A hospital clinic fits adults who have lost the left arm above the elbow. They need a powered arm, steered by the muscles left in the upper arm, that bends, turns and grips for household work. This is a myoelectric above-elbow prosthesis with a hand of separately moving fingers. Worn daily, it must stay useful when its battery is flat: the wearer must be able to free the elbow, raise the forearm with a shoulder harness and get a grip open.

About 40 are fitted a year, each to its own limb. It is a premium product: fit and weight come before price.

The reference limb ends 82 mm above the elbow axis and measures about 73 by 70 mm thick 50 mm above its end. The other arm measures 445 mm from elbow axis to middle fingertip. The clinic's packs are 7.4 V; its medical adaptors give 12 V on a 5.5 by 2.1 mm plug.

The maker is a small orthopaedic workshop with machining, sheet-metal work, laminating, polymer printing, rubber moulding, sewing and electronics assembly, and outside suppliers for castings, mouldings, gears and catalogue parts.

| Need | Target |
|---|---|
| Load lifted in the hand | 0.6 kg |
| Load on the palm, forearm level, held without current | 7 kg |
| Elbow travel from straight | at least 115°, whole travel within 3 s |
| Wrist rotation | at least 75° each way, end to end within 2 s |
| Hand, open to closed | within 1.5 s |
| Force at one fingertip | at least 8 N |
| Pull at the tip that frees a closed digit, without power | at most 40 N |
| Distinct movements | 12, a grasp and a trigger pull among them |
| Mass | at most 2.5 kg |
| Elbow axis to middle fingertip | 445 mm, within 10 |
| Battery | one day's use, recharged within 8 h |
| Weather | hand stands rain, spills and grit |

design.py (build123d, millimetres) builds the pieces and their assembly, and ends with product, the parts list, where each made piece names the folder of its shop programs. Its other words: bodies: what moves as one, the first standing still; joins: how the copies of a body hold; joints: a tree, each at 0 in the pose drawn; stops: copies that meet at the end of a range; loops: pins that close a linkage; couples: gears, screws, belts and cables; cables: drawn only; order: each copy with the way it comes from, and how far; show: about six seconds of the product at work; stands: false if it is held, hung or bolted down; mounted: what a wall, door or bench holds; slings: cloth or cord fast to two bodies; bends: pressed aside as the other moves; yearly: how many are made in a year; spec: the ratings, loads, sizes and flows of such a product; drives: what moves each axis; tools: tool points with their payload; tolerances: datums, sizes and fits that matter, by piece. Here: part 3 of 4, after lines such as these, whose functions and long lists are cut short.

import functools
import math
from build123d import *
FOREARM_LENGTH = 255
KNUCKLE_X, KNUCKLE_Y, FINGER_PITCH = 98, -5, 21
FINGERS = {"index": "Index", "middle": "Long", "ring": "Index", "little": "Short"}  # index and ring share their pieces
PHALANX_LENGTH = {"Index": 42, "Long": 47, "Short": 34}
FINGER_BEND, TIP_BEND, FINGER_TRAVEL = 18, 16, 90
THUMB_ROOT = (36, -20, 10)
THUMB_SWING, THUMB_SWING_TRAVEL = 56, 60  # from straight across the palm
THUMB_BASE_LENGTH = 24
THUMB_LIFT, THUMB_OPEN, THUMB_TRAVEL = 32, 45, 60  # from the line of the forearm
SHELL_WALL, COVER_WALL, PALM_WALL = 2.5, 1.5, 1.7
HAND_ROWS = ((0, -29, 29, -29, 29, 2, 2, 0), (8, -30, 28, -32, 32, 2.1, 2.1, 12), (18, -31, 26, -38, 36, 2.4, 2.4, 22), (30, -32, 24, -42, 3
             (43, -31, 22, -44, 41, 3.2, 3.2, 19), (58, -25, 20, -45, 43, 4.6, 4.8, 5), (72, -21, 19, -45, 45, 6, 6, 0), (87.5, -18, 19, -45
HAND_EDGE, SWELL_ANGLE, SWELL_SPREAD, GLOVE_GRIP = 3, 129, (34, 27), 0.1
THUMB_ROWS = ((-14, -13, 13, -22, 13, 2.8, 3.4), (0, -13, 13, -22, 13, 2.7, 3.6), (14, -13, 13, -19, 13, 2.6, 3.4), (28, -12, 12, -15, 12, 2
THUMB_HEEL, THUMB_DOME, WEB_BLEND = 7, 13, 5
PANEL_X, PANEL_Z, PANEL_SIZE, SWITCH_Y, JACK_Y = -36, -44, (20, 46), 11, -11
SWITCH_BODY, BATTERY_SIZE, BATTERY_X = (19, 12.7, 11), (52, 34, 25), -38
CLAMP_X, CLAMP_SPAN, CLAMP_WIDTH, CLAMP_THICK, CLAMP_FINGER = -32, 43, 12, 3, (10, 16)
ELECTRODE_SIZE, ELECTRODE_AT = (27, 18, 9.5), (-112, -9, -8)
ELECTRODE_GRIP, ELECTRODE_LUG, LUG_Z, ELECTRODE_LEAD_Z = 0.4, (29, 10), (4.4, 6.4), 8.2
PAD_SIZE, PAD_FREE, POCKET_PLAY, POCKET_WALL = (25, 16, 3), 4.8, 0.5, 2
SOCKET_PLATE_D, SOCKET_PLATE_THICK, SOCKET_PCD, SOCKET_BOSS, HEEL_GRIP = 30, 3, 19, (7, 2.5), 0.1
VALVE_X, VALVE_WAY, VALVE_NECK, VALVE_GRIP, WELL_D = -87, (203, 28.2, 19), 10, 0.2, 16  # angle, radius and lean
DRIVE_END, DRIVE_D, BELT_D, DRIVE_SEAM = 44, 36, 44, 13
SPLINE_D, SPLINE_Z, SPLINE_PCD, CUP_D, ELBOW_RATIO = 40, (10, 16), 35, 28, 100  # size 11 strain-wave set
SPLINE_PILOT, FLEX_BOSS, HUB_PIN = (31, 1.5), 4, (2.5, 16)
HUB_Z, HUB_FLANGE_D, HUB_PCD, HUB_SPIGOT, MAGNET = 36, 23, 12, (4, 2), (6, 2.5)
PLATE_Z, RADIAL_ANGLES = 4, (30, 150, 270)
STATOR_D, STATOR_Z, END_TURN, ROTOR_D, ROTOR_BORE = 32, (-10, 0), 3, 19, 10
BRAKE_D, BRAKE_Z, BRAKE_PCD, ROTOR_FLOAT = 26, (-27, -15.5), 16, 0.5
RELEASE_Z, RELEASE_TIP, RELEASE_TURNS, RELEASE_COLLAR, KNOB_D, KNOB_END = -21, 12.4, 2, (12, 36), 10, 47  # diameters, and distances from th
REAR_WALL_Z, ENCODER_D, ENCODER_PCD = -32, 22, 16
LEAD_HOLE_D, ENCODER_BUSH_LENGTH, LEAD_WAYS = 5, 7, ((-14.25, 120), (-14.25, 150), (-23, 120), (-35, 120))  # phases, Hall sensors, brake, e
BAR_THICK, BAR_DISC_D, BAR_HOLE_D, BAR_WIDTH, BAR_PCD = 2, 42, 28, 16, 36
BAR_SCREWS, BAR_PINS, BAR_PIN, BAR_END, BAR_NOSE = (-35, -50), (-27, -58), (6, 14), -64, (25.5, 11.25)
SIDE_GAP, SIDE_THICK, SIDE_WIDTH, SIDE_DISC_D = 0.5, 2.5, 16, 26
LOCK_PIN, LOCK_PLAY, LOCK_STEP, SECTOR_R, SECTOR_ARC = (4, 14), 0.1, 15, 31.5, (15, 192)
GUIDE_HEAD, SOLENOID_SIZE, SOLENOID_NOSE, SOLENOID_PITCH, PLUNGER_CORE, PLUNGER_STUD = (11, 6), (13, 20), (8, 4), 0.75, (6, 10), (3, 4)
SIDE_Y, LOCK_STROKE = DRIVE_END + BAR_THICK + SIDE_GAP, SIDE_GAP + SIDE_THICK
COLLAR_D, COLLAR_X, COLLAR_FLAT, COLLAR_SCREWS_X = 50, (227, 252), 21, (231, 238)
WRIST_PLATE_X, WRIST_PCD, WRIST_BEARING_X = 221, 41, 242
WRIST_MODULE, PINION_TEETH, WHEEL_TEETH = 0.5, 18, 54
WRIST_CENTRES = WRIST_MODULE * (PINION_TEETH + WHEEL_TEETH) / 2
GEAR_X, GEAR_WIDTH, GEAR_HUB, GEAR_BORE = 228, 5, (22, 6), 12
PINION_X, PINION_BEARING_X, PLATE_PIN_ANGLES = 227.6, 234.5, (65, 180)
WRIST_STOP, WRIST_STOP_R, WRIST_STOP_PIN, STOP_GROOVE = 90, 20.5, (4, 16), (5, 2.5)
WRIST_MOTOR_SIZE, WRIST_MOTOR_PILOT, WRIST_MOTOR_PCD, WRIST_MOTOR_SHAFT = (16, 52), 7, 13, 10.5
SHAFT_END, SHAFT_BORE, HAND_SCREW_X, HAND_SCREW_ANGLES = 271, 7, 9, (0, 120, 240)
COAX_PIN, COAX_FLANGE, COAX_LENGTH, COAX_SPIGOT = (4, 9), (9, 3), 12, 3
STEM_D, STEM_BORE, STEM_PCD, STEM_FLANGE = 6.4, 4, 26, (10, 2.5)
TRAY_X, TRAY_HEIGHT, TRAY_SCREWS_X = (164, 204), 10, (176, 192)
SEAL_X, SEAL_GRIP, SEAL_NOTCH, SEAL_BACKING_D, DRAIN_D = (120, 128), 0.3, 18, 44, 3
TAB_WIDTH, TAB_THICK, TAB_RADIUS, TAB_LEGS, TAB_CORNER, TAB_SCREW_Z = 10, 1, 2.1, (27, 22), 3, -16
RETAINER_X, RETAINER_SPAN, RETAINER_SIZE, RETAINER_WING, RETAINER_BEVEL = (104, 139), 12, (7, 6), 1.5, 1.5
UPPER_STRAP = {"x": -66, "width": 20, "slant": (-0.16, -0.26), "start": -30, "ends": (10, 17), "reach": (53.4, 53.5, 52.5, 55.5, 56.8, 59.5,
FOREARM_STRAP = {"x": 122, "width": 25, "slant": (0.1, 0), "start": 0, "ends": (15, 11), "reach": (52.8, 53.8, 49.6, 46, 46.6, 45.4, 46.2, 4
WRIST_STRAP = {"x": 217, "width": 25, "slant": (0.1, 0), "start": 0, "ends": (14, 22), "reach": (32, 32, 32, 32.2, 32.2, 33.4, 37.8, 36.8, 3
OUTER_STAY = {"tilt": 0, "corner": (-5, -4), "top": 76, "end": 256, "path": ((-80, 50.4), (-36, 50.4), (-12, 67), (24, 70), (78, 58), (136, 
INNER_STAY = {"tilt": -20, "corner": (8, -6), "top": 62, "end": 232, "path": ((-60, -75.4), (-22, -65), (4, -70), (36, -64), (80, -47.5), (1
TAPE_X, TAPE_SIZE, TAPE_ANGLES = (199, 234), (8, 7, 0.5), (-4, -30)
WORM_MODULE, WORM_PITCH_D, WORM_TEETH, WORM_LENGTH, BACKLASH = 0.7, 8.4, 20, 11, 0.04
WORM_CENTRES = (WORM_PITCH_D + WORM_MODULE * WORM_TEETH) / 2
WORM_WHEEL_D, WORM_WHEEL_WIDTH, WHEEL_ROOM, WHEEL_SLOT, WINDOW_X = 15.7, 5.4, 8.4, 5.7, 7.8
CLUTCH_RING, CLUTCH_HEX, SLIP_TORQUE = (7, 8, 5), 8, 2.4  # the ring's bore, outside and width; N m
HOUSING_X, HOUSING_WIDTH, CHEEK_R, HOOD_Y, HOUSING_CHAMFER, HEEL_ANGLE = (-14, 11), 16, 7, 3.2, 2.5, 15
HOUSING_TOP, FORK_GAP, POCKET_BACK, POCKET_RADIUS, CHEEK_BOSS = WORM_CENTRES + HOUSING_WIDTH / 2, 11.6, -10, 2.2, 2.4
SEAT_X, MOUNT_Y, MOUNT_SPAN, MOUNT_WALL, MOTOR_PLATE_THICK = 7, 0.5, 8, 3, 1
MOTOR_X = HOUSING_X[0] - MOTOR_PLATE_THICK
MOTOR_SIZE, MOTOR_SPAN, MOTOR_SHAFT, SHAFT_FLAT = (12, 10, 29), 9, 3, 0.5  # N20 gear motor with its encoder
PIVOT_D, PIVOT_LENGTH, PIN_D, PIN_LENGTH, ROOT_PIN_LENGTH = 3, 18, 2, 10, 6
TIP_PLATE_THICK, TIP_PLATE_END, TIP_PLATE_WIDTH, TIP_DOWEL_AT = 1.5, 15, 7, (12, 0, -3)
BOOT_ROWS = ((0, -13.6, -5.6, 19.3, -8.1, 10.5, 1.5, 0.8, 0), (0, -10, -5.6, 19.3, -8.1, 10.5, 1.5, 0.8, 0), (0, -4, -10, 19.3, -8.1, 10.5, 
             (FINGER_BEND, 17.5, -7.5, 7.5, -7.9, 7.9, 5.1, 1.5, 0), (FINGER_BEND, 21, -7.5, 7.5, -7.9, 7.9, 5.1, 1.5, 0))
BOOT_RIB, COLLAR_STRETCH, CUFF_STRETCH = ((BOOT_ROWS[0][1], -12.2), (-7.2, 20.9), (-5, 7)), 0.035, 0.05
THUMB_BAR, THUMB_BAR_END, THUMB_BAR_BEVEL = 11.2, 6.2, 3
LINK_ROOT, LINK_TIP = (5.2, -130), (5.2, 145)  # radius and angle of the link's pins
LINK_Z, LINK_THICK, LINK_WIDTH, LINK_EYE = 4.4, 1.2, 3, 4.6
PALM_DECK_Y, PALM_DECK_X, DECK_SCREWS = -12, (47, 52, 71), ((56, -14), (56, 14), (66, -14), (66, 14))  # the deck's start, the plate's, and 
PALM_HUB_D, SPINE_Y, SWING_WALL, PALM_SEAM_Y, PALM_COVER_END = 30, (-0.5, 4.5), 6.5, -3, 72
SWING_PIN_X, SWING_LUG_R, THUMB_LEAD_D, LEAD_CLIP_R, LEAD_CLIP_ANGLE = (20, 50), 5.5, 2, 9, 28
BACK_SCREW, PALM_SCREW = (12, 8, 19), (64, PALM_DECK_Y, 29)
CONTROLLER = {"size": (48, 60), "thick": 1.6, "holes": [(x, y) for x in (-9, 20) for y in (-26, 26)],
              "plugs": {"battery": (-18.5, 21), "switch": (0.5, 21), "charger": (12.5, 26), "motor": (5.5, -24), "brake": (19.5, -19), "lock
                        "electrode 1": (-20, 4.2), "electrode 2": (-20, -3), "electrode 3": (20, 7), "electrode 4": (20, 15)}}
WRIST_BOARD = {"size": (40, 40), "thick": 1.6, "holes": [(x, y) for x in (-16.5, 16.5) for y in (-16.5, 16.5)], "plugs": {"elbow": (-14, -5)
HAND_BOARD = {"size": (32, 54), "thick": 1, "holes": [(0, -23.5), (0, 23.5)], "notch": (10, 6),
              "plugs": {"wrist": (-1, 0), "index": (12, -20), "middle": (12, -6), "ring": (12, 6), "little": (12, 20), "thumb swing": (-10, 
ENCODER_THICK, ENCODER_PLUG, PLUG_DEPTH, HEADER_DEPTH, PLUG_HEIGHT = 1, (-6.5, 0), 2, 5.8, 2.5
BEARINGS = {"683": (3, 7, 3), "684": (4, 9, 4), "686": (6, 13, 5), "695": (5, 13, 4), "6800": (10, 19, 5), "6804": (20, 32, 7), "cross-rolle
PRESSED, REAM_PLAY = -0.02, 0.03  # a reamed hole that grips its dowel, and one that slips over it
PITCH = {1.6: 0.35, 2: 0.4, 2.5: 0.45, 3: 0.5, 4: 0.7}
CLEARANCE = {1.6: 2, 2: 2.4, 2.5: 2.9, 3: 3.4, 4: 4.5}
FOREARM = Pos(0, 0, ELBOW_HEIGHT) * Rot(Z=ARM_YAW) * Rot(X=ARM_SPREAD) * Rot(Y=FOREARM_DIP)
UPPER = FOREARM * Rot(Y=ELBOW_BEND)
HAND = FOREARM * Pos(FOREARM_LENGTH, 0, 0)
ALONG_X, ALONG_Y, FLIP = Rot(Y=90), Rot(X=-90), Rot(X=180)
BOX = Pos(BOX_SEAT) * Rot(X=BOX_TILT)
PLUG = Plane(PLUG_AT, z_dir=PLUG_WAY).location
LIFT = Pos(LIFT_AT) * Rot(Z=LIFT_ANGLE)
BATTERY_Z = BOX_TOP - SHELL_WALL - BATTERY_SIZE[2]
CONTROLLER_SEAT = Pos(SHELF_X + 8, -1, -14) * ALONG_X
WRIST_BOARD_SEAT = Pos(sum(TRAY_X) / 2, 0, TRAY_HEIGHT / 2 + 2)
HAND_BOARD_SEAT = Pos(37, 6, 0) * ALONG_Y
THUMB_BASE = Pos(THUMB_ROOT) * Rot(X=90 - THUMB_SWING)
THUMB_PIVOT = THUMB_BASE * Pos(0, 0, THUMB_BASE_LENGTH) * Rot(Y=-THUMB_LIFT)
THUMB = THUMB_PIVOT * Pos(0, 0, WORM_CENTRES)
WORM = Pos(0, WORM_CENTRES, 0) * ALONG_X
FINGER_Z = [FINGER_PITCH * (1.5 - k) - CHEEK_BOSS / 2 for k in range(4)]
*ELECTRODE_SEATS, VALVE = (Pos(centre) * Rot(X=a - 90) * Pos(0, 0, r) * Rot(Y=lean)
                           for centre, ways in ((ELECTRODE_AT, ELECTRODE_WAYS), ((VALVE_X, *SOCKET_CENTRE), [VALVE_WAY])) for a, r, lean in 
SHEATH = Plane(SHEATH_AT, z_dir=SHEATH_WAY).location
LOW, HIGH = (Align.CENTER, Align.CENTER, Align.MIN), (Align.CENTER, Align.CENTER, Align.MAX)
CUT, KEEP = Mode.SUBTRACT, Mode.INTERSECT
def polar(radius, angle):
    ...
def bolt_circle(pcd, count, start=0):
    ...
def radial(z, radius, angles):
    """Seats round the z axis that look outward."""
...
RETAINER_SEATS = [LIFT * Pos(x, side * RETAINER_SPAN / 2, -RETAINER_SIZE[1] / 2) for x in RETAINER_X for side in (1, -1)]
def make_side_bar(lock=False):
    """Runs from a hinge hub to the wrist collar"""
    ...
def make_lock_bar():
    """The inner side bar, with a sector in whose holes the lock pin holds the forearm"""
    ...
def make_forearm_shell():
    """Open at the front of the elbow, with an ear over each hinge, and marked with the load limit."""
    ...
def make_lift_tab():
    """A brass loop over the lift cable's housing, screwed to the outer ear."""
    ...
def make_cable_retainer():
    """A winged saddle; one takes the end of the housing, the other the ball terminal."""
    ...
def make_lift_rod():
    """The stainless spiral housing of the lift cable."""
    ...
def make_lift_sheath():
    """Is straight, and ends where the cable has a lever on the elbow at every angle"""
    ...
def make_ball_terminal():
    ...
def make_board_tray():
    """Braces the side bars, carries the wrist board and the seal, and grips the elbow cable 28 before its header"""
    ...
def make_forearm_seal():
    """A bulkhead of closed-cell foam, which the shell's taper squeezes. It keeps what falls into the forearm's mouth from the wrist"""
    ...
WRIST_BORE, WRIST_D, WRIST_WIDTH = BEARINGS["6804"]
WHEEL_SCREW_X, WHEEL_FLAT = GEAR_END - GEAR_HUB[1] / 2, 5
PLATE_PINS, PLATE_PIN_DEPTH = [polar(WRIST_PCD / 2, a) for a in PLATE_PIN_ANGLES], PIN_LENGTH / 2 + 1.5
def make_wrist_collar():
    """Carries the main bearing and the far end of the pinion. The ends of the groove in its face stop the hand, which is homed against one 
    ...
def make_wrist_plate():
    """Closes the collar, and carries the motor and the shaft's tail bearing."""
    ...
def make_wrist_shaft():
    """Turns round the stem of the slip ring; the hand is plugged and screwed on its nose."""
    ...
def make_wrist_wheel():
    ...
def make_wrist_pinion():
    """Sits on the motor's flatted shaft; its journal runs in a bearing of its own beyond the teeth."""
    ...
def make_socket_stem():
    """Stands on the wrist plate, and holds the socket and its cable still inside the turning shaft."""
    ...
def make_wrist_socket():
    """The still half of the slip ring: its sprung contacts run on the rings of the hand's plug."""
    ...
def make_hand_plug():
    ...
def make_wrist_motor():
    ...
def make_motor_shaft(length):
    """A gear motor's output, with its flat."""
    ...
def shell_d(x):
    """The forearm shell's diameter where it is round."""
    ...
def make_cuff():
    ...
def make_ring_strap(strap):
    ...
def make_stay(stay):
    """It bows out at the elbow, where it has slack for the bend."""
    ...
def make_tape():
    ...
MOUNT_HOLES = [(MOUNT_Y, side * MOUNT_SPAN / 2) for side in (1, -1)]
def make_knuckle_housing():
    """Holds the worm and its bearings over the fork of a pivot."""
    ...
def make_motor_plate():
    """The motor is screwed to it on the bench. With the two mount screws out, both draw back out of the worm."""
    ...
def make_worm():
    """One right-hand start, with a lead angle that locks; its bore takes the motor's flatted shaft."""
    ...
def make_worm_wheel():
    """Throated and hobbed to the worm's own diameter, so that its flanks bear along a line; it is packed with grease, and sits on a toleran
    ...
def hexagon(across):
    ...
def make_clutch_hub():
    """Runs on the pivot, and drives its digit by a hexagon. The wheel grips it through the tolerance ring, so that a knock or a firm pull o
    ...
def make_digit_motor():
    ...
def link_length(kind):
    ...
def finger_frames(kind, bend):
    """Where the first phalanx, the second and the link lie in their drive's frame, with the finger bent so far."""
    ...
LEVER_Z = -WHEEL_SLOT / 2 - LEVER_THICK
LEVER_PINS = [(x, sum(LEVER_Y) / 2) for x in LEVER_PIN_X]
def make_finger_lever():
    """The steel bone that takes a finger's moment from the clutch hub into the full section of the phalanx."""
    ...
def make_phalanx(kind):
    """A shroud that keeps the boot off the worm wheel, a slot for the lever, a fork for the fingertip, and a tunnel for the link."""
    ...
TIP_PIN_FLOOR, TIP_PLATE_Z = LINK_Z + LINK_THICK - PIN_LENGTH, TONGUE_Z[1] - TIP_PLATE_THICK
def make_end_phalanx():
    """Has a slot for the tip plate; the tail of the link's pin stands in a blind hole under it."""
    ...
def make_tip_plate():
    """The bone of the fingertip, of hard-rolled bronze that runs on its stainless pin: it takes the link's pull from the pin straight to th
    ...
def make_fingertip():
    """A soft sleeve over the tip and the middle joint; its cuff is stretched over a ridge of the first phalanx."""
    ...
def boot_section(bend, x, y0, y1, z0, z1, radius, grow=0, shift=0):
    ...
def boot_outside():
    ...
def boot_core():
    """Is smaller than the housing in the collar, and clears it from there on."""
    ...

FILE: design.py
def make_knuckle_boot():
    """Shuts a finger's gears in. Its collar is stretched over the housing, with a rib behind the glove's port; its cuff is stretched over a ridge of the phalanx."""
    with BuildPart() as part:
        add(boot_outside())
        add(boot_core(), mode=CUT)
    return part.part


def link_outline(kind):
    length = link_length(kind)
    with BuildSketch() as sketch:
        with Locations((length / 2, 0)):
            Rectangle(length, LINK_WIDTH)
        with Locations((0, 0), (length, 0)):
            Circle(LINK_EYE / 2)
        fillet([v for v in sketch.vertices() if abs(abs(v.Y) - LINK_WIDTH / 2) < 0.01], 2)
    return sketch.sketch


def make_finger_link(kind):
    with BuildPart() as part:
        extrude(link_outline(kind), LINK_THICK)
        with Locations((0, 0), (link_length(kind), 0)):
            Hole((PIN_D + REAM_PLAY) / 2)
    return part.part


# ======== Thumb

THUMB_HUBS = [Rot(Y=-90), Pos(0, 0, THUMB_BASE_LENGTH) * Plane((0, 0, 0), x_dir=(0, 0, -1), z_dir=(0, 1, 0)).location]


def thumb_body(wall):
    return body(THUMB_ROWS, wall, THUMB_DOME, False, THUMB_HEEL)


def make_thumb_base():
    """A square bar with a fork at each end, at right angles, each round a worm wheel and on its clutch hub"""
    half = THUMB_BAR / 2
    with BuildPart() as part:
        add(block((-half, half), (-half, half), (-THUMB_BAR_END, THUMB_BASE_LENGTH + THUMB_BAR_END)))
        chamfer([*part.edges().filter_by(Axis.X).group_by(Axis.Z)[0], *part.edges().filter_by(Axis.Y).group_by(Axis.Z)[-1]], THUMB_BAR_BEVEL)
        for hub in THUMB_HUBS:
            add([hub * block((-WHEEL_ROOM, WHEEL_ROOM), (-half, half), (-WHEEL_SLOT / 2, WHEEL_SLOT / 2)), hub * rod(CLUTCH_RING[0] + PRESSED, 0, half)], mode=CUT)
            extrude(hub * hexagon(CLUTCH_HEX + PRESSED), -half, mode=CUT)
    return part.part


def make_thumb_core():
    """Is screwed to the back of the thumb's drive, and hides its motor"""
    (width, height, length), start = MOTOR_SIZE, -MOTOR_X
    with BuildPart() as part:
        add(thumb_body(COVER_WALL))
        split(bisect_by=Plane.YZ.offset(start), keep=Keep.TOP)
        add(block((start, start + length + 6), (-width / 2 - 0.3, width / 2 + 0.3), (-height / 2 - 0.3, height / 2 + 0.3)), mode=CUT)
        add(block((start, start + length + 6), (0, 15), (-1.5, 1.5)), mode=CUT)  # way of the motor's lead
        for y, z in MOUNT_HOLES:
            add([Pos(start, z, y - WORM_CENTRES) * ALONG_X * hole for hole in (rod(CLEARANCE[2], 0, MOUNT_WALL), rod(4.4, MOUNT_WALL, 60))], mode=CUT)
    return part.part


# ======== Palm

PALM_WALL_X = KNUCKLE_X + MOTOR_X
PALM_WIDTH = 3 * FINGER_PITCH + HOUSING_WIDTH + 4
PALM_ROWS = tuple(row[:7] for row in HAND_ROWS)

DECK_SEATS = [Pos(x, PALM_DECK_Y, z) * Rot(X=90) for x, z in DECK_SCREWS]
BACK_SEATS = [Pos(*BACK_SCREW[:2], side * BACK_SCREW[2]) * ALONG_Y for side in (1, -1)]
PALM_SEATS = [Pos(*PALM_SCREW[:2], side * PALM_SCREW[2]) * Rot(X=90) for side in (1, -1)]
HAND_SEATS = [ALONG_X * seat for seat in radial(HAND_SCREW_X, PALM_HUB_D / 2 - 1, [90 + a for a in HAND_SCREW_ANGLES])]
PALM_MOUNT_SEATS = [Pos(PALM_WALL_X, KNUCKLE_Y + y, finger + z) * ALONG_X for finger in FINGER_Z for y, z in MOUNT_HOLES]
SWING_DRIVE = Pos(THUMB_ROOT) * Rot(Y=-90)
STOP_PIN_SEAT, STOP_PIN_OUT = Pos(0, -WRIST_STOP_R, 0) * ALONG_X, FOREARM_LENGTH - COLLAR_X[1] + STOP_GROOVE[1] - 0.5
STOP_BOSS = WRIST_STOP_PIN[1] - STOP_PIN_OUT
SWING_AXIS = Pos(0, *THUMB_ROOT[1:]) * ALONG_X
SWING_LUGS = ((SWING_PIN_X[0], THUMB_ROOT[0] - HOUSING_WIDTH / 2 - CHEEK_BOSS - 0.3), (THUMB_ROOT[0] + HOUSING_WIDTH / 2 + 0.3, SWING_PIN_X[1]))
LEAD_CLIP = Pos(sum(SWING_LUGS[0]) / 2, *THUMB_ROOT[1:]) * Rot(X=LEAD_CLIP_ANGLE) * Pos(Z=LEAD_CLIP_R) * ALONG_X


def palm_wall_outline():
    """The upright of the palm plate as (y, z), with a window for each finger's motor."""
    low, top = PALM_DECK_Y + MOUNT_WALL, KNUCKLE_Y + HOUSING_TOP
    with BuildSketch() as sketch:
        with Locations(((low + top) / 2, 0)):
            Rectangle(top - low, PALM_WIDTH)
        chamfer(sketch.vertices().group_by(Axis.X)[-1], HOUSING_CHAMFER)
        with Locations([(KNUCKLE_Y + WORM_CENTRES, z) for z in FINGER_Z]):
            RectangleRounded(MOTOR_SIZE[1] + 0.6, MOTOR_SIZE[0] + 0.6, 0.5, mode=CUT)
    return sketch.sketch


def palm_deck_outline():
    """The deck of the palm plate as (x, z)."""
    end = PALM_WALL_X - 2 * MOUNT_WALL
    half = [(end, PALM_WIDTH / 2), (end - 3, PALM_WIDTH / 2), (end - 11, 21), (PALM_DECK_X[1], 21)]
    with BuildSketch() as sketch:
        Polygon(*half, *[(x, -z) for x, z in half[::-1]], align=None)
        fillet([v for v in sketch.vertices() if v.X < end - 1], 2)
        with Locations(DECK_SCREWS):
            Circle(CLEARANCE[3] / 2, mode=CUT)
    return sketch.sketch


def make_palm_plate():
    """An angle that carries the four finger drives"""
    centre = (PALM_WALL_X - 2 * MOUNT_WALL, PALM_DECK_Y + MOUNT_WALL)
    with BuildPart() as part:
        extrude(Plane.YZ.offset(PALM_WALL_X) * palm_wall_outline(), MOUNT_WALL, dir=(-1, 0, 0))
        extrude(Plane.XZ.offset(-PALM_DECK_Y) * palm_deck_outline(), MOUNT_WALL, dir=(0, -1, 0))
        with BuildSketch():
            with Locations(centre):
                Circle(2 * MOUNT_WALL)
                Circle(MOUNT_WALL, mode=CUT)
                Rectangle(10, 10, align=(Align.MIN, Align.MAX), mode=KEEP)
        extrude(amount=PALM_WIDTH / 2, both=True)
        add([seat * rod(CLEARANCE[2], 0, -MOUNT_WALL) for seat in PALM_MOUNT_SEATS], mode=CUT)
    return part.part


def make_palm_frame():
    """Couples to the wrist shaft, and carries palm plate, thumb, board and covers"""
    nose, (deck, plate, end), (root_x, root_y, root_z) = SHAFT_END - FOREARM_LENGTH, PALM_DECK_X, THUMB_ROOT
    with BuildPart() as part:
        add(ALONG_X * Solid.revolve(turned(stepped(0, COLLAR_D, 3, PALM_HUB_D, nose + 4, edge=0.5)), 360, Axis.Z))
        add(block((nose - 2, plate), SPINE_Y, (-27, 27)))
        add(block((deck, end), (PALM_DECK_Y, SPINE_Y[0] + 0.5), (-24, 24)))
        add(block((PALM_SCREW[0] - 4, PALM_SCREW[0] + 4), (PALM_DECK_Y, -4), (-PALM_SCREW[2] - 4, PALM_SCREW[2] + 4)))
        add(block((2, BACK_SCREW[0] + 4), (SPINE_Y[0], BACK_SCREW[1]), (-BACK_SCREW[2] - 3.5, BACK_SCREW[2] + 3.5)))
        add([STOP_PIN_SEAT * rod(8, 0, STOP_BOSS), block((0, STOP_BOSS), (-WRIST_STOP_R, 0), (-4, 4))])
        add(STOP_PIN_SEAT * rod(WRIST_STOP_PIN[0] + PRESSED, 0, STOP_BOSS), mode=CUT)
        # The drive that swings the thumb is screwed to a wall, lies with its back on a pad, and hangs by its pivot between two lugs
        back = MOTOR_X
        add(SWING_DRIVE * block((back - SWING_WALL, back), (-SWING_LUG_R, HOUSING_TOP + 1), (root_x - SWING_PIN_X[1], root_x - nose)))
        add(SWING_DRIVE * block(HOUSING_X, (HOUSING_TOP, HOUSING_TOP + 1), (HOUSING_CHAMFER - HOUSING_WIDTH / 2, HOUSING_WIDTH / 2 - HOUSING_CHAMFER)))
        for lug in SWING_LUGS:
            add([SWING_AXIS * rod(2 * SWING_LUG_R, *lug), block(lug, (root_y, SPINE_Y[1]), (root_z + back, root_z + SWING_LUG_R)), block(lug, (root_y - SWING_LUG_R, root_y), (root_z + back, root_z))])
        add(SWING_AXIS * rod(PIVOT_D, *SWING_PIN_X), mode=CUT)
        # Clip for the thumb's lead, close to the axis of the swing and in the middle of its travel
        add(LEAD_CLIP * block((-2, LEAD_CLIP_R - 3), (-2.4, 2.4), (-2, 2)))
        add([LEAD_CLIP * rod(THUMB_LEAD_D - 0.2, -2, 2), LEAD_CLIP * block((0, -2), (-0.7, 0.7), (-2, 2))], mode=CUT)
        add(SWING_DRIVE * WORM * block((-MOTOR_SIZE[0] / 2 - 0.3, MOTOR_SIZE[0] / 2 + 0.3), (-MOTOR_SIZE[1] / 2 - 0.3, MOTOR_SIZE[1] / 2 + 0.3), (back - SWING_WALL - 1, back + 1)), mode=CUT)
        for y, z in MOUNT_HOLES:
            add([SWING_DRIVE * Pos(back, y, z) * ALONG_X * hole for hole in (rod(CLEARANCE[2], 0, -MOUNT_WALL), rod(4.4, -MOUNT_WALL, -SWING_WALL))], mode=CUT)
        # Socket for the wrist shaft, the seat of the hand's plug, and the way of the cable out of it
        add(ALONG_X * Solid.revolve(turned(stepped(0, WRIST_BORE + 0.2, nose, COAX_FLANGE[0], nose + 16, edge=0.8, bore=True)[:-1]), 360, Axis.Z), mode=CUT)
        add(block((nose, nose + 16), (0, 16), (-3.5, 3.5)), mode=CUT)
        for seat in HAND_SEATS:
            add([seat * rod(CLEARANCE[3], 0, -6), seat * rod(6.4, 0, 12)], mode=CUT)
        for x, y in HAND_BOARD["holes"]:
            add(HAND_BOARD_SEAT * Pos(x, y) * rod(5.5, 0, -3))
            add(HAND_BOARD_SEAT * Pos(x, y) * rod(1.8, 0, -7), mode=CUT)
        add([seat * rod(4, 0, -7.5) for seat in DECK_SEATS], mode=CUT)
        add([seat * rod(1.8, 0, -6.5) for seat in BACK_SEATS + PALM_SEATS], mode=CUT)
    return part.part


def palm_shell(side, seats):
    """One half of the hard palm under the rubber cover, with two sunk screws, and holes through which a key reaches the hand's screws."""
    with BuildPart() as part:
        add(body(PALM_ROWS, COVER_WALL + 0.1))
        add(body(PALM_ROWS, COVER_WALL + PALM_WALL), mode=CUT)
        for seat in seats:
            add(seat * rod(8, 0, 30) & body(PALM_ROWS, COVER_WALL + PALM_WALL / 2))
            add([seat * rod(2.6, 0, 2), seat * rod(4.8, 2, 30)], mode=CUT)
        add([seat * rod(6.4, 0, 30) for seat in HAND_SEATS], mode=CUT)
        add(block((COVER_WALL + 0.3, PALM_COVER_END), (PALM_SEAM_Y + side * 0.15, side * 60), (-60, 60)), mode=KEEP)
    return part.part


def make_back_cover():
    return palm_shell(1, BACK_SEATS)


def make_palm_cover():
    """Open where the thumb swings"""
    half = palm_shell(-1, PALM_SEATS)
    with BuildPart() as part:
        add(half)
        add(rounded_block((9, 60.5), (-70, 10), (-13, 70), 4), mode=CUT)
    return part.part


def glove_outside():
    return blended(body(HAND_ROWS, 0, HAND_EDGE, True), THUMB * thumb_body(0), WEB_BLEND)


def glove_core():
    """The form that the glove is moulded on. Its neck leaves a lip that is stretched round the palm frame's flange."""
    neck = ALONG_X * rod(2 * COLLAR_D, -1, COVER_WALL).cut(rod(COLLAR_D - 4 * GLOVE_GRIP, -1, COVER_WALL))
    return body(HAND_ROWS, COVER_WALL, HAND_EDGE, True).fuse(THUMB * thumb_body(COVER_WALL)).cut(neck)


def finger_ports():
    """Each is stretched round the collar of a boot."""
    *outline, wall = BOOT_ROWS[0][2:-1]
    port = Solid.extrude(Face(boot_section(0, BOOT_RIB[0][1] - 2, *outline, wall - GLOVE_GRIP)), (8, 0, 0))
    return [Pos(KNUCKLE_X, KNUCKLE_Y, z) * port for z in FINGER_Z]


def make_glove():
    """Soft silicone of 15 Shore A over palm and thumb, which folds and stretches as the thumb moves. With the boots and the fingertips it closes the hand all round."""
    with BuildPart() as part:
        add(glove_outside())
        add([glove_core(), *finger_ports()], mode=CUT)
    return part.part


# ======== Bought parts

def make_ring(bore, outside, z0, z1, edge=0.2):
    with BuildPart() as part:
        revolve(turned(stepped(z0, outside, z1, edge=edge), stepped(z0, bore, z1, edge=edge, bore=True)), Axis.Z)
    return part.part


def make_bearing(name):
    """Its inner and its outer ring."""
    bore, outside, width = BEARINGS[name]
    race = bore + 0.32 * (outside - bore)
    return make_ring(bore, race, 0, width), make_ring(race + 0.5, outside, 0, width)


def make_screw(standard, d, length):
    head, height, key = {"ISO4762": {2: (3.8, 2, 1.5), 2.5: (4.5, 2.5, 2), 3: (5.5, 3, 2.5)}, "ISO7380": {2.5: (4.7, 1.4, 1.5), 3: (5.7, 1.65, 2)}, "ISO7045": {1.6: (3.2, 1.3, 0), 2: (4, 1.6, 0)},
                         "TAPPING": {2.2: (4.2, 1.8, 0), 2.9: (5.5, 2.4, 0)}, "ISO4026": {3: (3, 0, 1.5)}, "ISO10642": {2: (4.48, 0, 1.3), 2.5: (5.6, 0, 1.5), 3: (6.72, 0, 2)}}[standard][d]
    tip = [(0.2 * d, -length), (d, 0.8 * d - length)] if standard == "TAPPING" else [(0.76 * d, -length), (d, 0.12 * d - length)]
    crown = {"ISO4762": [(d, 0), (head, 0), (head, 0.9 * height), (0.92 * head, height)], "ISO10642": [(d, (d - head) / 2), (head, 0)], "ISO4026": [(d, 0)],
             "ISO7380": [(d, 0), (head, 0), (head, 0.15 * height), (0.8 * head, 0.62 * height), (0.46 * head, height)]}.get(standard, [(d, 0), (head, 0), (head, 0.45 * height), (0.62 * head, height)])
    with BuildPart() as part:
        revolve(turned(tip + crown), Axis.Z)
        with BuildSketch(Plane.XY.offset(height)):
            if key:
                RegularPolygon(key / 2, 6, major_radius=False)
            else:
                Rectangle(0.5 * head, 0.12 * head)
                Rectangle(0.12 * head, 0.5 * head)
        extrude(amount=-0.4 * d, mode=CUT)
    return part.part


def make_nut(d, across, height):
    with BuildPart() as part:
        with BuildSketch():
            RegularPolygon(across / 2, 6, major_radius=False)
            Circle(d / 2, mode=CUT)
        extrude(amount=height)
    return part.part


def make_dowel(d, length, edge=None):
    with BuildPart() as part:
        revolve(turned(stepped(0, d, length, edge=edge or d / 10)), Axis.Z)
    return part.part


def make_knurled_pin():
    """The knurl bites into one cheek of the phalanx."""
    with BuildPart() as part:
        revolve(turned(stepped(0, PIVOT_D, (HOUSING_WIDTH + FORK_GAP) / 2, PIVOT_D + 0.06, HOUSING_WIDTH, edge=0.2)), Axis.Z)
    return part.part


def make_tolerance_ring():
    bore, outside, width = CLUTCH_RING
    return make_ring(bore - 0.04, outside + 0.04, -width / 2, width / 2, 0.1)


def make_insert(d, length):
    return make_ring(d, d + 1, -length, 0, 0)


def make_lead_bush(wall=2.8):
    with BuildPart() as part:
        revolve(turned(stepped(-wall, LEAD_HOLE_D, 0, LEAD_HOLE_D + 1.2, 1, edge=0.2), [(3.6, -wall), (3.6, 1)]), Axis.Z)
    return part.part


def make_battery():
    length, width, height = BATTERY_SIZE
    with BuildPart() as part:
        add(rounded_block((-length / 2, length / 2), (-width / 2, width / 2), (0, height), 3.5))
    return part.part


def make_electrode():
    """An active electrode: three steel bars on the skin, the amplifier behind them, and at each end a lug that lies behind the silicone."""
    length, width, height = ELECTRODE_SIZE
    with BuildPart() as part:
        Box(length, width, height, align=LOW)
        chamfer(part.edges().filter_by(Plane.XY), 0.8)
        with Locations((0, 0, LUG_Z[0])):
            Box(*ELECTRODE_LUG, LUG_Z[1] - LUG_Z[0], align=LOW)
        with GridLocations(9, 0, 3, 1):
            Box(4, width - 5, 0.6, align=HIGH)
    return part.part


def make_switch():
    with BuildPart() as part:
        Box(21, 15, 2, align=LOW)
        Box(*SWITCH_BODY, align=HIGH)
        with BuildSketch(Plane.XZ):
            Polygon((-8, 2), (8, 2), (8, 5), (0, 3), (-8, 3), align=None)
        extrude(amount=5, both=True)
        with Locations((-3.5, 0, -11), (3.5, 0, -11)):
            Box(0.8, 4.8, 6, align=HIGH)
    return part.part


def make_jack():
    with BuildPart() as part:
        revolve(turned(stepped(-13, 6.5, -8, 8, 0, 10, 2), [(0, -13), (0, 1), (2.1, 1), (2.1, -7), (5.6, -7), (5.6, 2)]), Axis.Z)
    return part.part


def make_cable_socket():
    with BuildPart() as part:
        revolve(turned(stepped(-10, 8, 0, 11, 1.5), [(0, -10), (0, -5), (5.5, -5), (5.5, 1.5)]), Axis.Z)
    return part.part


PLUG_LENGTH = 27


def make_cable_plug():
    with BuildPart() as part:
        revolve(turned([*stepped(-5, 5.5, 1.5, 9.5, 10, 7, 11, 8.5, 20), (7.5, 20.5), (6.5, PLUG_LENGTH)]), Axis.Z)
    return part.part


# ======== Where the pieces lie

DRIVE, HINGE, WRIST = UPPER * ALONG_Y, FOREARM * ALONG_Y, FOREARM * ALONG_X
SIDES = (Pos(), FLIP)  # the outer side of the arm, then the inner
WRIST_MOTOR = WRIST * Pos(WRIST_CENTRES, 0, WRIST_PLATE_X)
PINION_TURN = Rot(Z=180 / PINION_TEETH)
DIGITS = [*FINGERS, "thumb swing", "thumb"]
DIGIT_DRIVES = [HAND * place for place in (*(Pos(KNUCKLE_X, KNUCKLE_Y, z) for z in FINGER_Z), SWING_DRIVE, THUMB_PIVOT * Plane((0, 0, 0), x_dir=(-1, 0, 0), z_dir=(0, 1, 0)).location)]
DIGIT_BENDS = [FINGER_BEND] * 4 + [90 - THUMB_SWING, 90 - THUMB_LIFT]
WHEELS = [place * Rot(Z=-bend) for place, bend in zip(DIGIT_DRIVES, DIGIT_BENDS)]
WORMS = [place * WORM * Rot(Z=-WORM_TEETH * bend) for place, bend in zip(DIGIT_DRIVES, DIGIT_BENDS)]
PHALANGES, TIPS, LINKS = zip(*([place * own for own in finger_frames(kind, FINGER_BEND)] for place, kind in zip(DIGIT_DRIVES, FINGERS.values())))
SWITCH_SEAT, JACK_SEAT = (UPPER * Pos(PANEL_X, y, PANEL_Z) * FLIP * Rot(Z=90) for y in (SWITCH_Y, JACK_Y))
ENCODER_SEAT = DRIVE * Pos(Z=REAR_WALL_Z - 0.3) * FLIP
TAB_SEAT = FOREARM * LIFT * Pos(0, 0, TAB_SCREW_Z) * ALONG_Y
TAB_GRIP = TAB_RADIUS + TAB_THICK
TAPE_SEATS = [FOREARM * Rot(X=a) * Pos(x, 0, shell_d(x) / 2 + COVER_WALL) * Rot(Y=math.degrees(math.atan((shell_d(0) - shell_d(1)) / 2))) for x in TAPE_X for a in TAPE_ANGLES]
BOARDS = ((UPPER * CONTROLLER_SEAT, CONTROLLER), (FOREARM * WRIST_BOARD_SEAT, WRIST_BOARD), (HAND * HAND_BOARD_SEAT, HAND_BOARD))

if __name__ == "__main__":
    hinge_inner, hinge_outer = make_bearing("cross-roller")
    front_inner, front_outer = make_bearing("686")
    rear_inner, rear_outer = make_bearing("684")
    wrist_inner, wrist_outer = make_bearing("6804")
    tail_inner, tail_outer = make_bearing("6800")
    pinion_inner, pinion_outer = make_bearing("683")
    worm_inner, worm_outer = make_bearing("695")
    hinge_bar, hub, spacer = make_hinge_bar(), make_hinge_hub(), make_hub_spacer()
    electrode, pad, ring, retainer, tape, bush = make_electrode(), make_electrode_pad(), make_harness_ring(), make_cable_retainer(), make_tape(), make_lead_bush()
    housing, worm, worm_wheel, motor, motor_shaft = make_knuckle_housing(), make_worm(), make_worm_wheel(), make_digit_motor(), make_motor_shaft(10)
    motor_plate, clutch_hub, lever, clutch_ring = make_motor_plate(), make_clutch_hub(), make_finger_lever(), make_tolerance_ring()
    phalanx, link = ({kind: make(kind) for kind in PHALANX_LENGTH} for make in (make_phalanx, make_finger_link))
    end_phalanx, tip_plate, fingertip, boot, knurled_pin = make_end_phalanx(), make_tip_plate(), make_fingertip(), make_knuckle_boot(), make_knurled_pin()
    screw, dowel, insert, washer = *(functools.cache(make) for make in (make_screw, make_dowel, make_insert)), make_ring(2.2, 5, 0, 0.3, 0)

    assembly = Compound(children=[
        UPPER * make_upper_shell(),  # Upper shell-1
        UPPER * make_elbow_cover(),  # Elbow cover-1
        UPPER * make_inner_socket(),  # Inner socket-1
        *[UPPER * seat * electrode for seat in ELECTRODE_SEATS],  # Electrode
        *[UPPER * seat * Pos(Z=ELECTRODE_SIZE[2]) * pad for seat in ELECTRODE_SEATS],  # Electrode pad
        UPPER * VALVE * make_socket_valve(),  # Socket valve-1
        UPPER * SOCKET_SEAT * Pos(Z=SOCKET_BOSS[1]) * make_socket_plate(),  # Socket plate-1
        *[UPPER * seat * Pos(Z=SOCKET_PLATE_THICK) * screw("ISO10642", 3, 8) for seat in SOCKET_BOSSES],  # Socket screw
        *[UPPER * seat * insert(3, 5) for seat in SOCKET_BOSSES],  # Socket insert
        UPPER * make_end_pad(),  # End pad-1
        UPPER * SHEATH * make_lift_sheath(),  # Lift sheath-1
        *[UPPER * seat * RING_HANG * ring for seat in RING_SEATS],  # Harness ring
        UPPER * BOX * Pos(BATTERY_X, 0, BATTERY_Z) * make_battery(),  # Battery-1
        UPPER * CLAMP_SEAT * make_battery_clamp(),  # Battery clamp-1
        UPPER * CLAMP_SEAT * make_battery_foam(),  # Battery foam-1
        *[UPPER * CLAMP_SEAT * Pos(x, y, CLAMP_THICK) * screw("TAPPING", 2.2, 9.5) for x, y in CLAMP_HOLES],  # Clamp screw
        UPPER * CONTROLLER_SEAT * make_board(CONTROLLER),  # Controller board-1
        SWITCH_SEAT * make_switch(),  # Power switch-1
        JACK_SEAT * make_jack(),  # Charging socket-1
        JACK_SEAT * Pos(Z=-6) * make_nut(8, 13, 4),  # Socket nut-1
        UPPER * PLUG * make_cable_socket(),  # Cable socket-1
        UPPER * PLUG * make_cable_plug(),  # Cable plug-1
        *[UPPER * seat * insert(3, 5) for seat in BAR_SEATS + HATCH_SEATS],  # Shell insert
        *[UPPER * seat * Pos(Z=BAR_THICK) * screw("ISO7380", 3, 6) for seat in BAR_SEATS],  # Bar screw
        *[UPPER * seat * Pos(Z=BAR_THICK) * FLIP * dowel(*BAR_PIN) for seat in DOWEL_SEATS],  # Bar pin
        UPPER * LOCK * make_lock_guide(),  # Lock guide-1
        UPPER * LOCK * make_lock_solenoid(),  # Lock solenoid-1
        UPPER * LOCK * make_lock_plunger(),  # Lock plunger-1
        UPPER * LOCK * make_lock_pin(),  # Lock pin-1
        *[UPPER * seat * Pos(Z=4) * screw("ISO4762", 3, 8) for seat in HATCH_SEATS],  # Elbow cover screw
        *[DRIVE * side * Pos(Z=DRIVE_END) * hinge_bar for side in SIDES],  # Hinge bar
        *[DRIVE * side * Pos(x, y, DRIVE_END + BAR_THICK) * screw("ISO10642", 2, 6) for side in SIDES for x, y in bolt_circle(BAR_PCD, 6, 30)],  # Drive screw
        DRIVE * make_gear_housing(),  # Gear housing-1
        DRIVE * make_motor_housing(),  # Motor housing-1
        *[DRIVE * seat * bush for seat in LEAD_SEATS[:3]],  # Lead bush
        DRIVE * LEAD_SEATS[3] * make_lead_bush(ENCODER_BUSH_LENGTH),  # Encoder bush-1
        DRIVE * make_bearing_plate(),  # Bearing plate-1
        *[DRIVE * seat * screw("ISO10642", 2, 6) for seat in radial(RADIAL_Z, BELT_D / 2, RADIAL_ANGLES)],  # Housing screw
        DRIVE * make_circular_spline(),  # Circular spline-1
        HINGE * make_flexspline(),  # Flexspline-1
        DRIVE * make_wave_generator(),  # Wave generator-1
        DRIVE * radial(WAVE_SCREW_Z, 6, [0])[0] * screw("ISO4026", 3, 4),  # Wave generator screw-1
        *[DRIVE * Pos(x, y, PLATE_Z) * FLIP * screw("ISO4762", 2, 16) for x, y in bolt_circle(SPLINE_PCD, 6)],  # Spline screw
        *[HINGE * Pos(x, y, HUB_Z - FLEX_BOSS) * FLIP * screw("ISO4762", 2.5, 8) for x, y in HUB_SCREWS],  # Flexspline screw
        *[HINGE * Pos(x, y, SIDE_Y + SIDE_THICK) * FLIP * dowel(*HUB_PIN) for x, y in HUB_PINS],  # Hub pin
        DRIVE * make_rotor_shaft(),  # Rotor shaft-1
        DRIVE * make_elbow_stator(),  # Elbow stator-1
        DRIVE * make_elbow_magnet_rotor(),  # Elbow rotor-1
        DRIVE * make_elbow_brake(),  # Elbow brake-1
        DRIVE * make_brake_disc(),  # Brake disc-1
        DRIVE * RELEASE * make_release_screw(),  # Release screw-1
        *[DRIVE * Pos(x, y, REAR_WALL_Z) * FLIP * screw("ISO10642", 2, 8) for x, y in bolt_circle(BRAKE_PCD, 2)],  # Brake screw
        DRIVE * Pos(Z=PLATE_Z) * front_inner,  # Front bearing inner-1
        DRIVE * Pos(Z=PLATE_Z) * front_outer,  # Front bearing outer-1
        DRIVE * Pos(Z=BRAKE_Z[0]) * FLIP * rear_inner,  # Rear bearing inner-1
        DRIVE * Pos(Z=BRAKE_Z[0]) * FLIP * rear_outer,  # Rear bearing outer-1
        ENCODER_SEAT * make_encoder_board(),  # Encoder board-1
        *[ENCODER_SEAT * Pos(x, y, -0.3) * washer for x, y in bolt_circle(ENCODER_PCD, 2, 90)],  # Encoder washer
        *[ENCODER_SEAT * Pos(x, y, ENCODER_THICK) * screw("ISO7045", 2, 5) for x, y in bolt_circle(ENCODER_PCD, 2, 90)],  # Encoder screw
        HINGE * FLIP * Pos(Z=HUB_Z) * make_dowel(*MAGNET, 0.2),  # Encoder magnet-1
        *[HINGE * side * hub for side in SIDES],  # Hinge hub
        *[HINGE * side * spacer for side in SIDES],  # Hub spacer
        *[HINGE * side * Pos(Z=HINGE_Z) * hinge_inner for side in SIDES],  # Hinge bearing inner
        *[HINGE * side * Pos(Z=HINGE_Z) * hinge_outer for side in SIDES],  # Hinge bearing outer
        FOREARM * make_side_bar(),  # Side bar-1

        FOREARM * FLIP * make_lock_bar(),  # Lock bar-1
        *[HINGE * side * Pos(x, y, SIDE_Y + SIDE_THICK) * screw("ISO10642", 2.5, 8) for side in SIDES for x, y in HUB_SCREWS],  # Hub screw
        *[HINGE * side * Pos(x, y, SIDE_Y) * FLIP * screw("ISO4762", 3, 3) for side, (x, y) in zip(SIDES, STOP_HOLES)],  # Stop screw
        *[FOREARM * side * Pos(x, COLLAR_FLAT + SIDE_THICK, 0) * ALONG_Y * screw("ISO10642", 2.5, 8) for side in SIDES for x in COLLAR_SCREWS_X],  # Collar screw
        FOREARM * make_board_tray(),  # Board tray-1
        FOREARM * Plane.YZ.offset(SEAL_X[0]).location * make_forearm_seal(),  # Forearm seal-1
        *[FOREARM * side * Pos(x, COLLAR_FLAT + SIDE_THICK, 0) * ALONG_Y * screw("TAPPING", 2.9, 9.5) for side in SIDES for x in TRAY_SCREWS_X],  # Tray screw
        FOREARM * WRIST_BOARD_SEAT * make_board(WRIST_BOARD),  # Wrist board-1
        FOREARM * make_forearm_shell(),  # Forearm shell-1
        *[FOREARM * seat * screw("ISO7380", 2.5, 5) for seat in EAR_SEATS],  # Ear screw
        *[FOREARM * seat * screw("ISO10642", 2.5, 8) for seat in SHELL_SEATS],  # Shell screw
        FOREARM * LIFT * make_lift_tab(),  # Lift tab-1
        TAB_SEAT * Pos(Z=TAB_GRIP) * screw("ISO7380", 3, 10),  # Tab screw-1
        TAB_SEAT * Pos(Z=-TAB_GRIP) * FLIP * make_nut(3, 5.5, 2.4),  # Tab nut-1
        FOREARM * LIFT * ALONG_X * make_lift_rod(),  # Lift rod-1
        *[FOREARM * LIFT * Pos(x, 0, 0) * retainer for x in RETAINER_X],  # Cable retainer
        FOREARM * LIFT * Pos(RETAINER_X[1] + RETAINER_SIZE[0] / 2, 0, 0) * ALONG_X * make_ball_terminal(),  # Ball terminal-1
        *[FOREARM * seat * insert(2, 3) for seat in RETAINER_SEATS],  # Retainer insert
        *[FOREARM * seat * Pos(Z=RETAINER_WING) * screw("ISO7045", 2, 4) for seat in RETAINER_SEATS],  # Retainer screw
        WRIST * make_wrist_collar(),  # Wrist collar-1
        WRIST * make_wrist_plate(),  # Wrist plate-1
        *[WRIST * Pos(x, y, WRIST_PLATE_X) * FLIP * screw("ISO4762", 2.5, 10) for x, y in bolt_circle(WRIST_PCD, 4, 45)],  # Plate screw
        *[WRIST * Pos(x, y, COLLAR_X[0] - PIN_LENGTH / 2) * dowel(PIN_D, PIN_LENGTH) for x, y in PLATE_PINS],  # Plate pin
        WRIST * make_wrist_shaft(),  # Wrist shaft-1
        WRIST * make_socket_stem(),  # Socket stem-1
        *[WRIST * Pos(x, y, WRIST_PLATE_X - STEM_FLANGE[1]) * FLIP * screw("ISO4762", 2, 8) for x, y in bolt_circle(STEM_PCD, 2, 90)],  # Stem screw
        WRIST * Pos(Z=SHAFT_END) * make_wrist_socket(),  # Wrist socket-1
        WRIST * Pos(Z=SHAFT_END) * make_hand_plug(),  # Hand plug-1
        WRIST * make_wrist_wheel(),  # Wrist wheel-1
        WRIST * radial(WHEEL_SCREW_X, GEAR_BORE / 2 - SHAFT_FLAT + 5, [0])[0] * screw("ISO4026", 3, 5),  # Wheel screw-1
        WRIST * Pos(Z=WRIST_BEARING_X) * wrist_inner,  # Wrist bearing inner-1
        WRIST * Pos(Z=WRIST_BEARING_X) * wrist_outer,  # Wrist bearing outer-1
        WRIST * Pos(Z=COLLAR_X[0]) * FLIP * tail_inner,  # Tail bearing inner-1
        WRIST * Pos(Z=COLLAR_X[0]) * FLIP * tail_outer,  # Tail bearing outer-1
        WRIST_MOTOR * make_wrist_motor(),  # Wrist motor-1
        WRIST_MOTOR * PINION_TURN * make_motor_shaft(WRIST_MOTOR_SHAFT),  # Wrist motor shaft-1
        WRIST_MOTOR * Pos(Z=PINION_X - WRIST_PLATE_X) * PINION_TURN * make_wrist_pinion(),  # Wrist pinion-1
        WRIST * Pos(WRIST_CENTRES, 0, PINION_BEARING_X) * pinion_inner,  # Pinion bearing inner-1
        WRIST * Pos(WRIST_CENTRES, 0, PINION_BEARING_X) * pinion_outer,  # Pinion bearing outer-1
        *[WRIST_MOTOR * Pos(x, y, COLLAR_X[0] - WRIST_PLATE_X) * screw("ISO10642", 2, 10) for x, y in bolt_circle(WRIST_MOTOR_PCD, 2, 90)],  # Wrist motor screw
        WRIST * make_cuff(),  # Cuff-1
        *[seat * tape for seat in TAPE_SEATS],  # Tape
        FOREARM * Rot(X=OUTER_STAY["tilt"]) * make_stay(OUTER_STAY),  # Outer strap-1
        FOREARM * Rot(X=INNER_STAY["tilt"]) * make_stay(INNER_STAY),  # Inner strap-1
        UPPER * make_ring_strap(UPPER_STRAP),  # Upper arm strap-1
        FOREARM * make_ring_strap(FOREARM_STRAP),  # Forearm strap-1
        FOREARM * make_ring_strap(WRIST_STRAP),  # Wrist strap-1
        HAND * make_palm_frame(),  # Palm frame-1
        HAND * STOP_PIN_SEAT * Pos(Z=-STOP_PIN_OUT) * dowel(*WRIST_STOP_PIN),  # Stop pin-1
        *[HAND * seat * screw("ISO4762", 3, 10) for seat in HAND_SEATS],  # Hand screw
        HAND * make_palm_plate(),  # Palm plate-1
        *[HAND * seat * insert(3, 5) for seat in DECK_SEATS],  # Deck insert
        *[HAND * seat * Pos(Z=MOUNT_WALL) * screw("ISO7380", 3, 8) for seat in DECK_SEATS],  # Deck screw
        HAND * HAND_BOARD_SEAT * make_board(HAND_BOARD),  # Hand board-1
        *[seat * Pos(x, y, board["thick"]) * screw("TAPPING", 2.2, 6.5) for seat, board in BOARDS for x, y in board["holes"]],  # Board screw
        HAND * make_back_cover(),  # Back cover-1
        HAND * make_palm_cover(),  # Palm cover-1
        *[HAND * seat * Pos(Z=2) * screw("TAPPING", 2.2, 6.5) for seat in BACK_SEATS + PALM_SEATS],  # Cover screw
        HAND * make_glove(),  # Glove-1
        *[place * housing for place in DIGIT_DRIVES],  # Knuckle housing
        *[place * Pos(X=MOTOR_X) * ALONG_X * motor_plate for place in DIGIT_DRIVES],  # Motor plate
        *[place * Pos(MOTOR_X - MOUNT_WALL, y, z) * Rot(Y=-90) * screw("ISO4762", 2, 8) for place in DIGIT_DRIVES for y, z in MOUNT_HOLES],  # Mount screw
        *[place * WORM * Pos(Z=MOTOR_X) * motor for place in DIGIT_DRIVES],  # Digit motor
        *[place * Pos(Z=MOTOR_X) * motor_shaft for place in WORMS],  # Digit motor shaft
        *[place * WORM * Pos(x, y, HOUSING_X[0]) * screw("ISO7045", 1.6, 3) for place in DIGIT_DRIVES for x, y in bolt_circle(MOTOR_SPAN, 2)],  # Motor screw
        *[place * worm for place in WORMS],  # Worm
        *[place * side * Pos(Z=SEAT_X) * worm_inner for place in WORMS for side in SIDES],  # Worm bearing inner
        *[place * side * Pos(Z=SEAT_X) * worm_outer for place in WORMS for side in SIDES],  # Worm bearing outer
        *[place * worm_wheel for place in WHEELS],  # Worm wheel
        *[place * clutch_ring for place in WHEELS],  # Tolerance ring
        *[place * clutch_hub for place in WHEELS],  # Clutch hub
        *[place * Pos(Z=LEVER_Z) * lever for place in PHALANGES],  # Finger lever
        *[place * Pos(x, y, -HOUSING_WIDTH / 2) * dowel(PIN_D, PIN_LENGTH) for place in PHALANGES for x, y in LEVER_PINS],  # Drive pin
        *[place * Pos(Z=-HOUSING_WIDTH / 2) * dowel(PIVOT_D, PIVOT_LENGTH) for place in (*DIGIT_DRIVES[:4], DIGIT_DRIVES[5])],  # Pivot pin
        HAND * SWING_AXIS * Pos(Z=SWING_PIN_X[0]) * dowel(PIVOT_D, SWING_PIN_X[1] - SWING_PIN_X[0]),  # Swing pin-1
        *[place * Pos(Z=-HOUSING_WIDTH / 2) * knurled_pin for place in TIPS],  # Knurled pin
        *[PHALANGES[k] * phalanx["Index"] for k in (0, 2)],  # Index phalanx
        PHALANGES[1] * phalanx["Long"],  # Long phalanx-1
        PHALANGES[3] * phalanx["Short"],  # Short phalanx-1
        *[LINKS[k] * link["Index"] for k in (0, 2)],  # Index link
        LINKS[1] * link["Long"],  # Long link-1
        LINKS[3] * link["Short"],  # Short link-1
        *[place * end_phalanx for place in TIPS],  # End phalanx
        *[place * Pos(Z=TIP_PLATE_Z) * tip_plate for place in TIPS],  # Tip plate
        *[place * Pos(TIP_DOWEL_AT) * dowel(PIN_D, PIN_LENGTH) for place in TIPS],  # Tip dowel
        *[place * fingertip for place in TIPS],  # Fingertip
        *[place * boot for place in DIGIT_DRIVES[:4]],  # Knuckle boot
        *[place * Pos(*polar(*LINK_ROOT), LINK_Z) * dowel(PIN_D, ROOT_PIN_LENGTH) for place in DIGIT_DRIVES[:4]],  # Root pin
        *[place * Pos(*polar(*LINK_TIP), TIP_PIN_FLOOR) * dowel(PIN_D, PIN_LENGTH) for place in TIPS],  # Tip pin
        HAND * THUMB_BASE * make_thumb_base(),  # Thumb base-1
        HAND * THUMB * make_thumb_core(),  # Thumb core-1
    ])


# ======== The product

def at(frame, *point):
    return [round(v, 3) for v in (frame * Pos(*point or (0, 0, 0))).position]


def way(frame, *direction):
    return [round(v, 5) for v in ((frame * Pos(*direction)).position - frame.position).normalized()]


def copies(name, *numbers):
    return [f"{name}-{k}" for k in numbers]


def each(*names):
    """All copies of these pieces; a number after a name is their count."""
    return [copy for name, count in zip(names, (*names[1:], 1)) if isinstance(name, str) for copy in copies(name, *range(1, 1 + (count if isinstance(count, int) else 1)))]


def pair(name, k):
    return copies(name, 2 * k - 1, 2 * k)


def rings(name, k=1):
    return [f"{name} bearing inner-{k}", f"{name} bearing outer-{k}"]


def made(material, finish, *names, **more):
    return {name: {"folder": name.lower().replace(" ", "_"), "material": material, "finish": finish, **more} for name in names}


def bought(what, *names, **more):
    return {name: {"bought": what, **more} for name in names}


def thread(d, start, end, male=False, pitch=None):
    return {"male": male, "d": d, "pitch": pitch or PITCH[d], "from": [round(v, 3) for v in start], "to": [round(v, 3) for v in end]}


def face_threads(d, pcd, start, z0, z1):
    return [thread(d, (x, y, z0), (x, y, z1)) for x, y in bolt_circle(pcd, 2, start)]


ALUMINIUM, STAINLESS, NYLON = "aluminium 6061-T6", "stainless steel 303", "PA12"
CARBON, MATT, WEBBING = "#1c1c1e paint", "#343436 rubber", "#1e1e20 fabric"
REDUCER = f"strain wave reducer, size 11 component set, {ELBOW_RATIO}:1, 5 N m rated, 11 N m peak, 25 N m momentary"
ELBOW_MOTOR = "frameless brushless motor 32 x 10 with Hall sensors, 7.4 V 8 W, 70 mN m rated, 160 mN m peak"
BRAKE = "spring-applied brake 26 x 11.5, 0.12 N m, 7.4 V 1.5 W, with a port for a release screw"
SOLENOID = f"latching tubular solenoid {SOLENOID_SIZE[0]} x {SOLENOID_SIZE[1]}, {LOCK_STROKE:g} mm stroke, 3 N, with return spring, 7.4 V 1 A for 30 ms"
CROSS_ROLLER = f"sealed cross-roller bearing {HINGE_BORE} x {HINGE_D} x {HINGE_WIDTH}, preloaded, 1.3 kN and 16 N m static"
WRIST_GEARMOTOR = "planetary gear motor 16 x 52 with encoder, 157:1, 7.4 V 3 W, 0.4 N m rated, 58 rpm"
DIGIT_GEARMOTOR = "N20 gear motor with encoder, 150:1, 6 V 1.3 W, 60 mN m rated, 140 mN m at 1 A, 250 rpm on 7.4 V"

PIECES = {
    **made(NYLON, CARBON, "Upper shell", "Elbow cover", "Forearm shell"),
    **made(NYLON, "#2c2c2e plastic", "Battery clamp", "Board tray", "Socket stem", "Palm frame", "Back cover", "Palm cover", "Index phalanx", "Long phalanx", "Short phalanx", "End phalanx", "Thumb core"),
    **made("silicone", "#d8404a rubber", "Inner socket", "End pad"),
    **made("silicone", MATT, "Glove", "Knuckle boot", "Fingertip"),
    **made("rubber NBR", MATT, "Cuff"),
    **made("foam", "black rubber", "Forearm seal"),
    **made("fabric", WEBBING, "Upper arm strap", "Forearm strap", "Wrist strap", "Outer strap", "Inner strap"),
    **made("fabric", "#b4b4b4 fabric", "Tape"),
    **made(ALUMINIUM, "black anodised aluminium", "Gear housing", "Knuckle housing"),
    **made(ALUMINIUM, "black anodised aluminium", "Motor housing", threads=[thread(4, (0, DRIVE_D / 2, RELEASE_Z), (0, (STATOR_D - 1.5) / 2, RELEASE_Z))]),
    **made(ALUMINIUM, "aluminium", "Bearing plate", "Socket plate", "Hub spacer", "Wrist collar", "Wrist plate"),
    **made("aluminium 7075-T6", "aluminium", "Hinge hub", "Wrist shaft", "Thumb base"),
    **made("aluminium 5052-H32", "aluminium", "Palm plate"),
    **made("aluminium 7075-T6", "black anodised aluminium", "Side bar", "Lock bar"),
    **made("stainless spring steel 301", "blackened steel", "Hinge bar"),
    **made("stainless steel 304", "stainless steel", "Index link", "Long link", "Short link", "Finger lever", "Motor plate"),
    **made(STAINLESS, "stainless steel", "Rotor shaft", "Cable retainer"),
    **made(STAINLESS, "stainless steel", "Release screw", threads=[thread(4, (0, 0, RELEASE_THREAD[0]), (0, 0, RELEASE_THREAD[1]), True)]),
    **made("alloy steel 42CrMo4", "steel", "Wrist pinion"),
    **made("alloy steel 42CrMo4", "blackened steel", "Lock guide", threads=[thread(SOLENOID_NOSE[0], (0, 0, GUIDE_END), (0, 0, GUIDE_END + GUIDE_THREAD), pitch=SOLENOID_PITCH)]),
    **made("case-hardening steel 16MnCr5", "steel", "Worm"),
    **made("phosphor bronze", "bronze", "Clutch hub", "Tip plate"),
    **made("brass C360", "brass", "Wrist wheel"),
    **made("brass C260", "brass", "Lift tab"),
    **made("FR4", "green plastic", "Controller board", "Encoder board", "Wrist board", "Hand board"),
    **bought(REDUCER, "Circular spline", material="steel", finish="steel", grams=26),
    **bought(REDUCER, "Flexspline", material="steel", finish="steel", grams=14),
    **bought(REDUCER, "Wave generator", material="steel", finish="steel", grams=17, threads=[thread(3, (6, 0, WAVE_SCREW_Z), (2.5, 0, WAVE_SCREW_Z))]),
    **bought(ELBOW_MOTOR, "Elbow stator", material="steel", finish="copper", grams=46),
    **bought(ELBOW_MOTOR, "Elbow rotor", material="steel", finish="steel", grams=16),
    **bought(BRAKE, "Elbow brake", material="steel", finish="blackened steel", grams=30, threads=face_threads(2, BRAKE_PCD, 0, BRAKE_Z[0], BRAKE_Z[0] + 5)),
    **bought(BRAKE, "Brake disc", material="steel", finish="steel", grams=4),
    **bought(SOLENOID, "Lock solenoid", material="steel", finish="steel", grams=13, threads=[thread(SOLENOID_NOSE[0], (0, 0, GUIDE_END), (0, 0, SOLENOID_Z[1]), True, SOLENOID_PITCH)]),
    **bought(SOLENOID, "Lock plunger", material="steel", finish="steel", grams=3, threads=[thread(PLUNGER_STUD[0], (0, 0, LOCK_PIN_Z), (0, 0, LOCK_PIN_Z + PLUNGER_STUD[1]), True)]),
    **bought(f"hardened pull dowel DIN 7979, {LOCK_PIN[0]} x {LOCK_PIN[1]}", "Lock pin", material="steel", finish="steel", grams=1,
             threads=[thread(PLUNGER_STUD[0], (0, 0, LOCK_PIN_Z), (0, 0, LOCK_PIN_Z + PLUNGER_STUD[1] + 2))]),
    **bought(CROSS_ROLLER, "Hinge bearing inner", material="steel", finish="steel", grams=5.5),
    **bought(CROSS_ROLLER, "Hinge bearing outer", material="steel", finish="steel", grams=9.3),
    **bought(WRIST_GEARMOTOR, "Wrist motor", material="steel", finish="steel", grams=46, threads=face_threads(2, WRIST_MOTOR_PCD, 90, 0, -5)),
    **bought(WRIST_GEARMOTOR, "Wrist motor shaft", material="steel", finish="steel", grams=1),
    **bought(DIGIT_GEARMOTOR, "Digit motor", material="steel", finish="steel", grams=11, threads=face_threads(1.6, MOTOR_SPAN, 0, 0, -2.5)),
    **bought(DIGIT_GEARMOTOR, "Digit motor shaft", material="steel", finish="steel", grams=0.7),
    **bought(f"throated worm wheel, module {WORM_MODULE}, {WORM_TEETH} teeth, for a right-hand worm of {WORM_PITCH_D} pitch diameter, bore {CLUTCH_RING[1]} H7, bronze CuAl10Ni5Fe4", "Worm wheel",
             material="bronze", finish="bronze", grams=4.2),
    **bought("high-rate lithium-ion polymer pack 2S, 7.4 V 1.6 Ah, 10C (16 A) continuous, with 20 A protection circuit and thermistor", "Battery", material="plastic", finish="#2a56a8 plastic", grams=90),
    **bought("active EMG electrode 27 x 18 x 9.5 with suspension lugs, 3.3 V", "Electrode", material="plastic", finish="#b8b0a0 plastic", grams=4.5),
    **bought(f"self-adhesive foam pad {PAD_SIZE[0]} x {PAD_SIZE[1]} x {PAD_FREE}", "Electrode pad", material="foam", finish="black rubber", grams=0.3),
    **bought(f"one-way expulsion valve for a prosthetic socket, with release button, {VALVE_NECK} mm neck", "Socket valve", material="plastic", finish="#1a1a1a plastic", grams=2),
    **bought(f"stainless tolerance ring {CLUTCH_RING[0]} x {CLUTCH_RING[1]} x {CLUTCH_RING[2]}, as a torque limiter that slips at {SLIP_TORQUE} N m", "Tolerance ring", material="stainless steel", finish="stainless steel", grams=0.2),
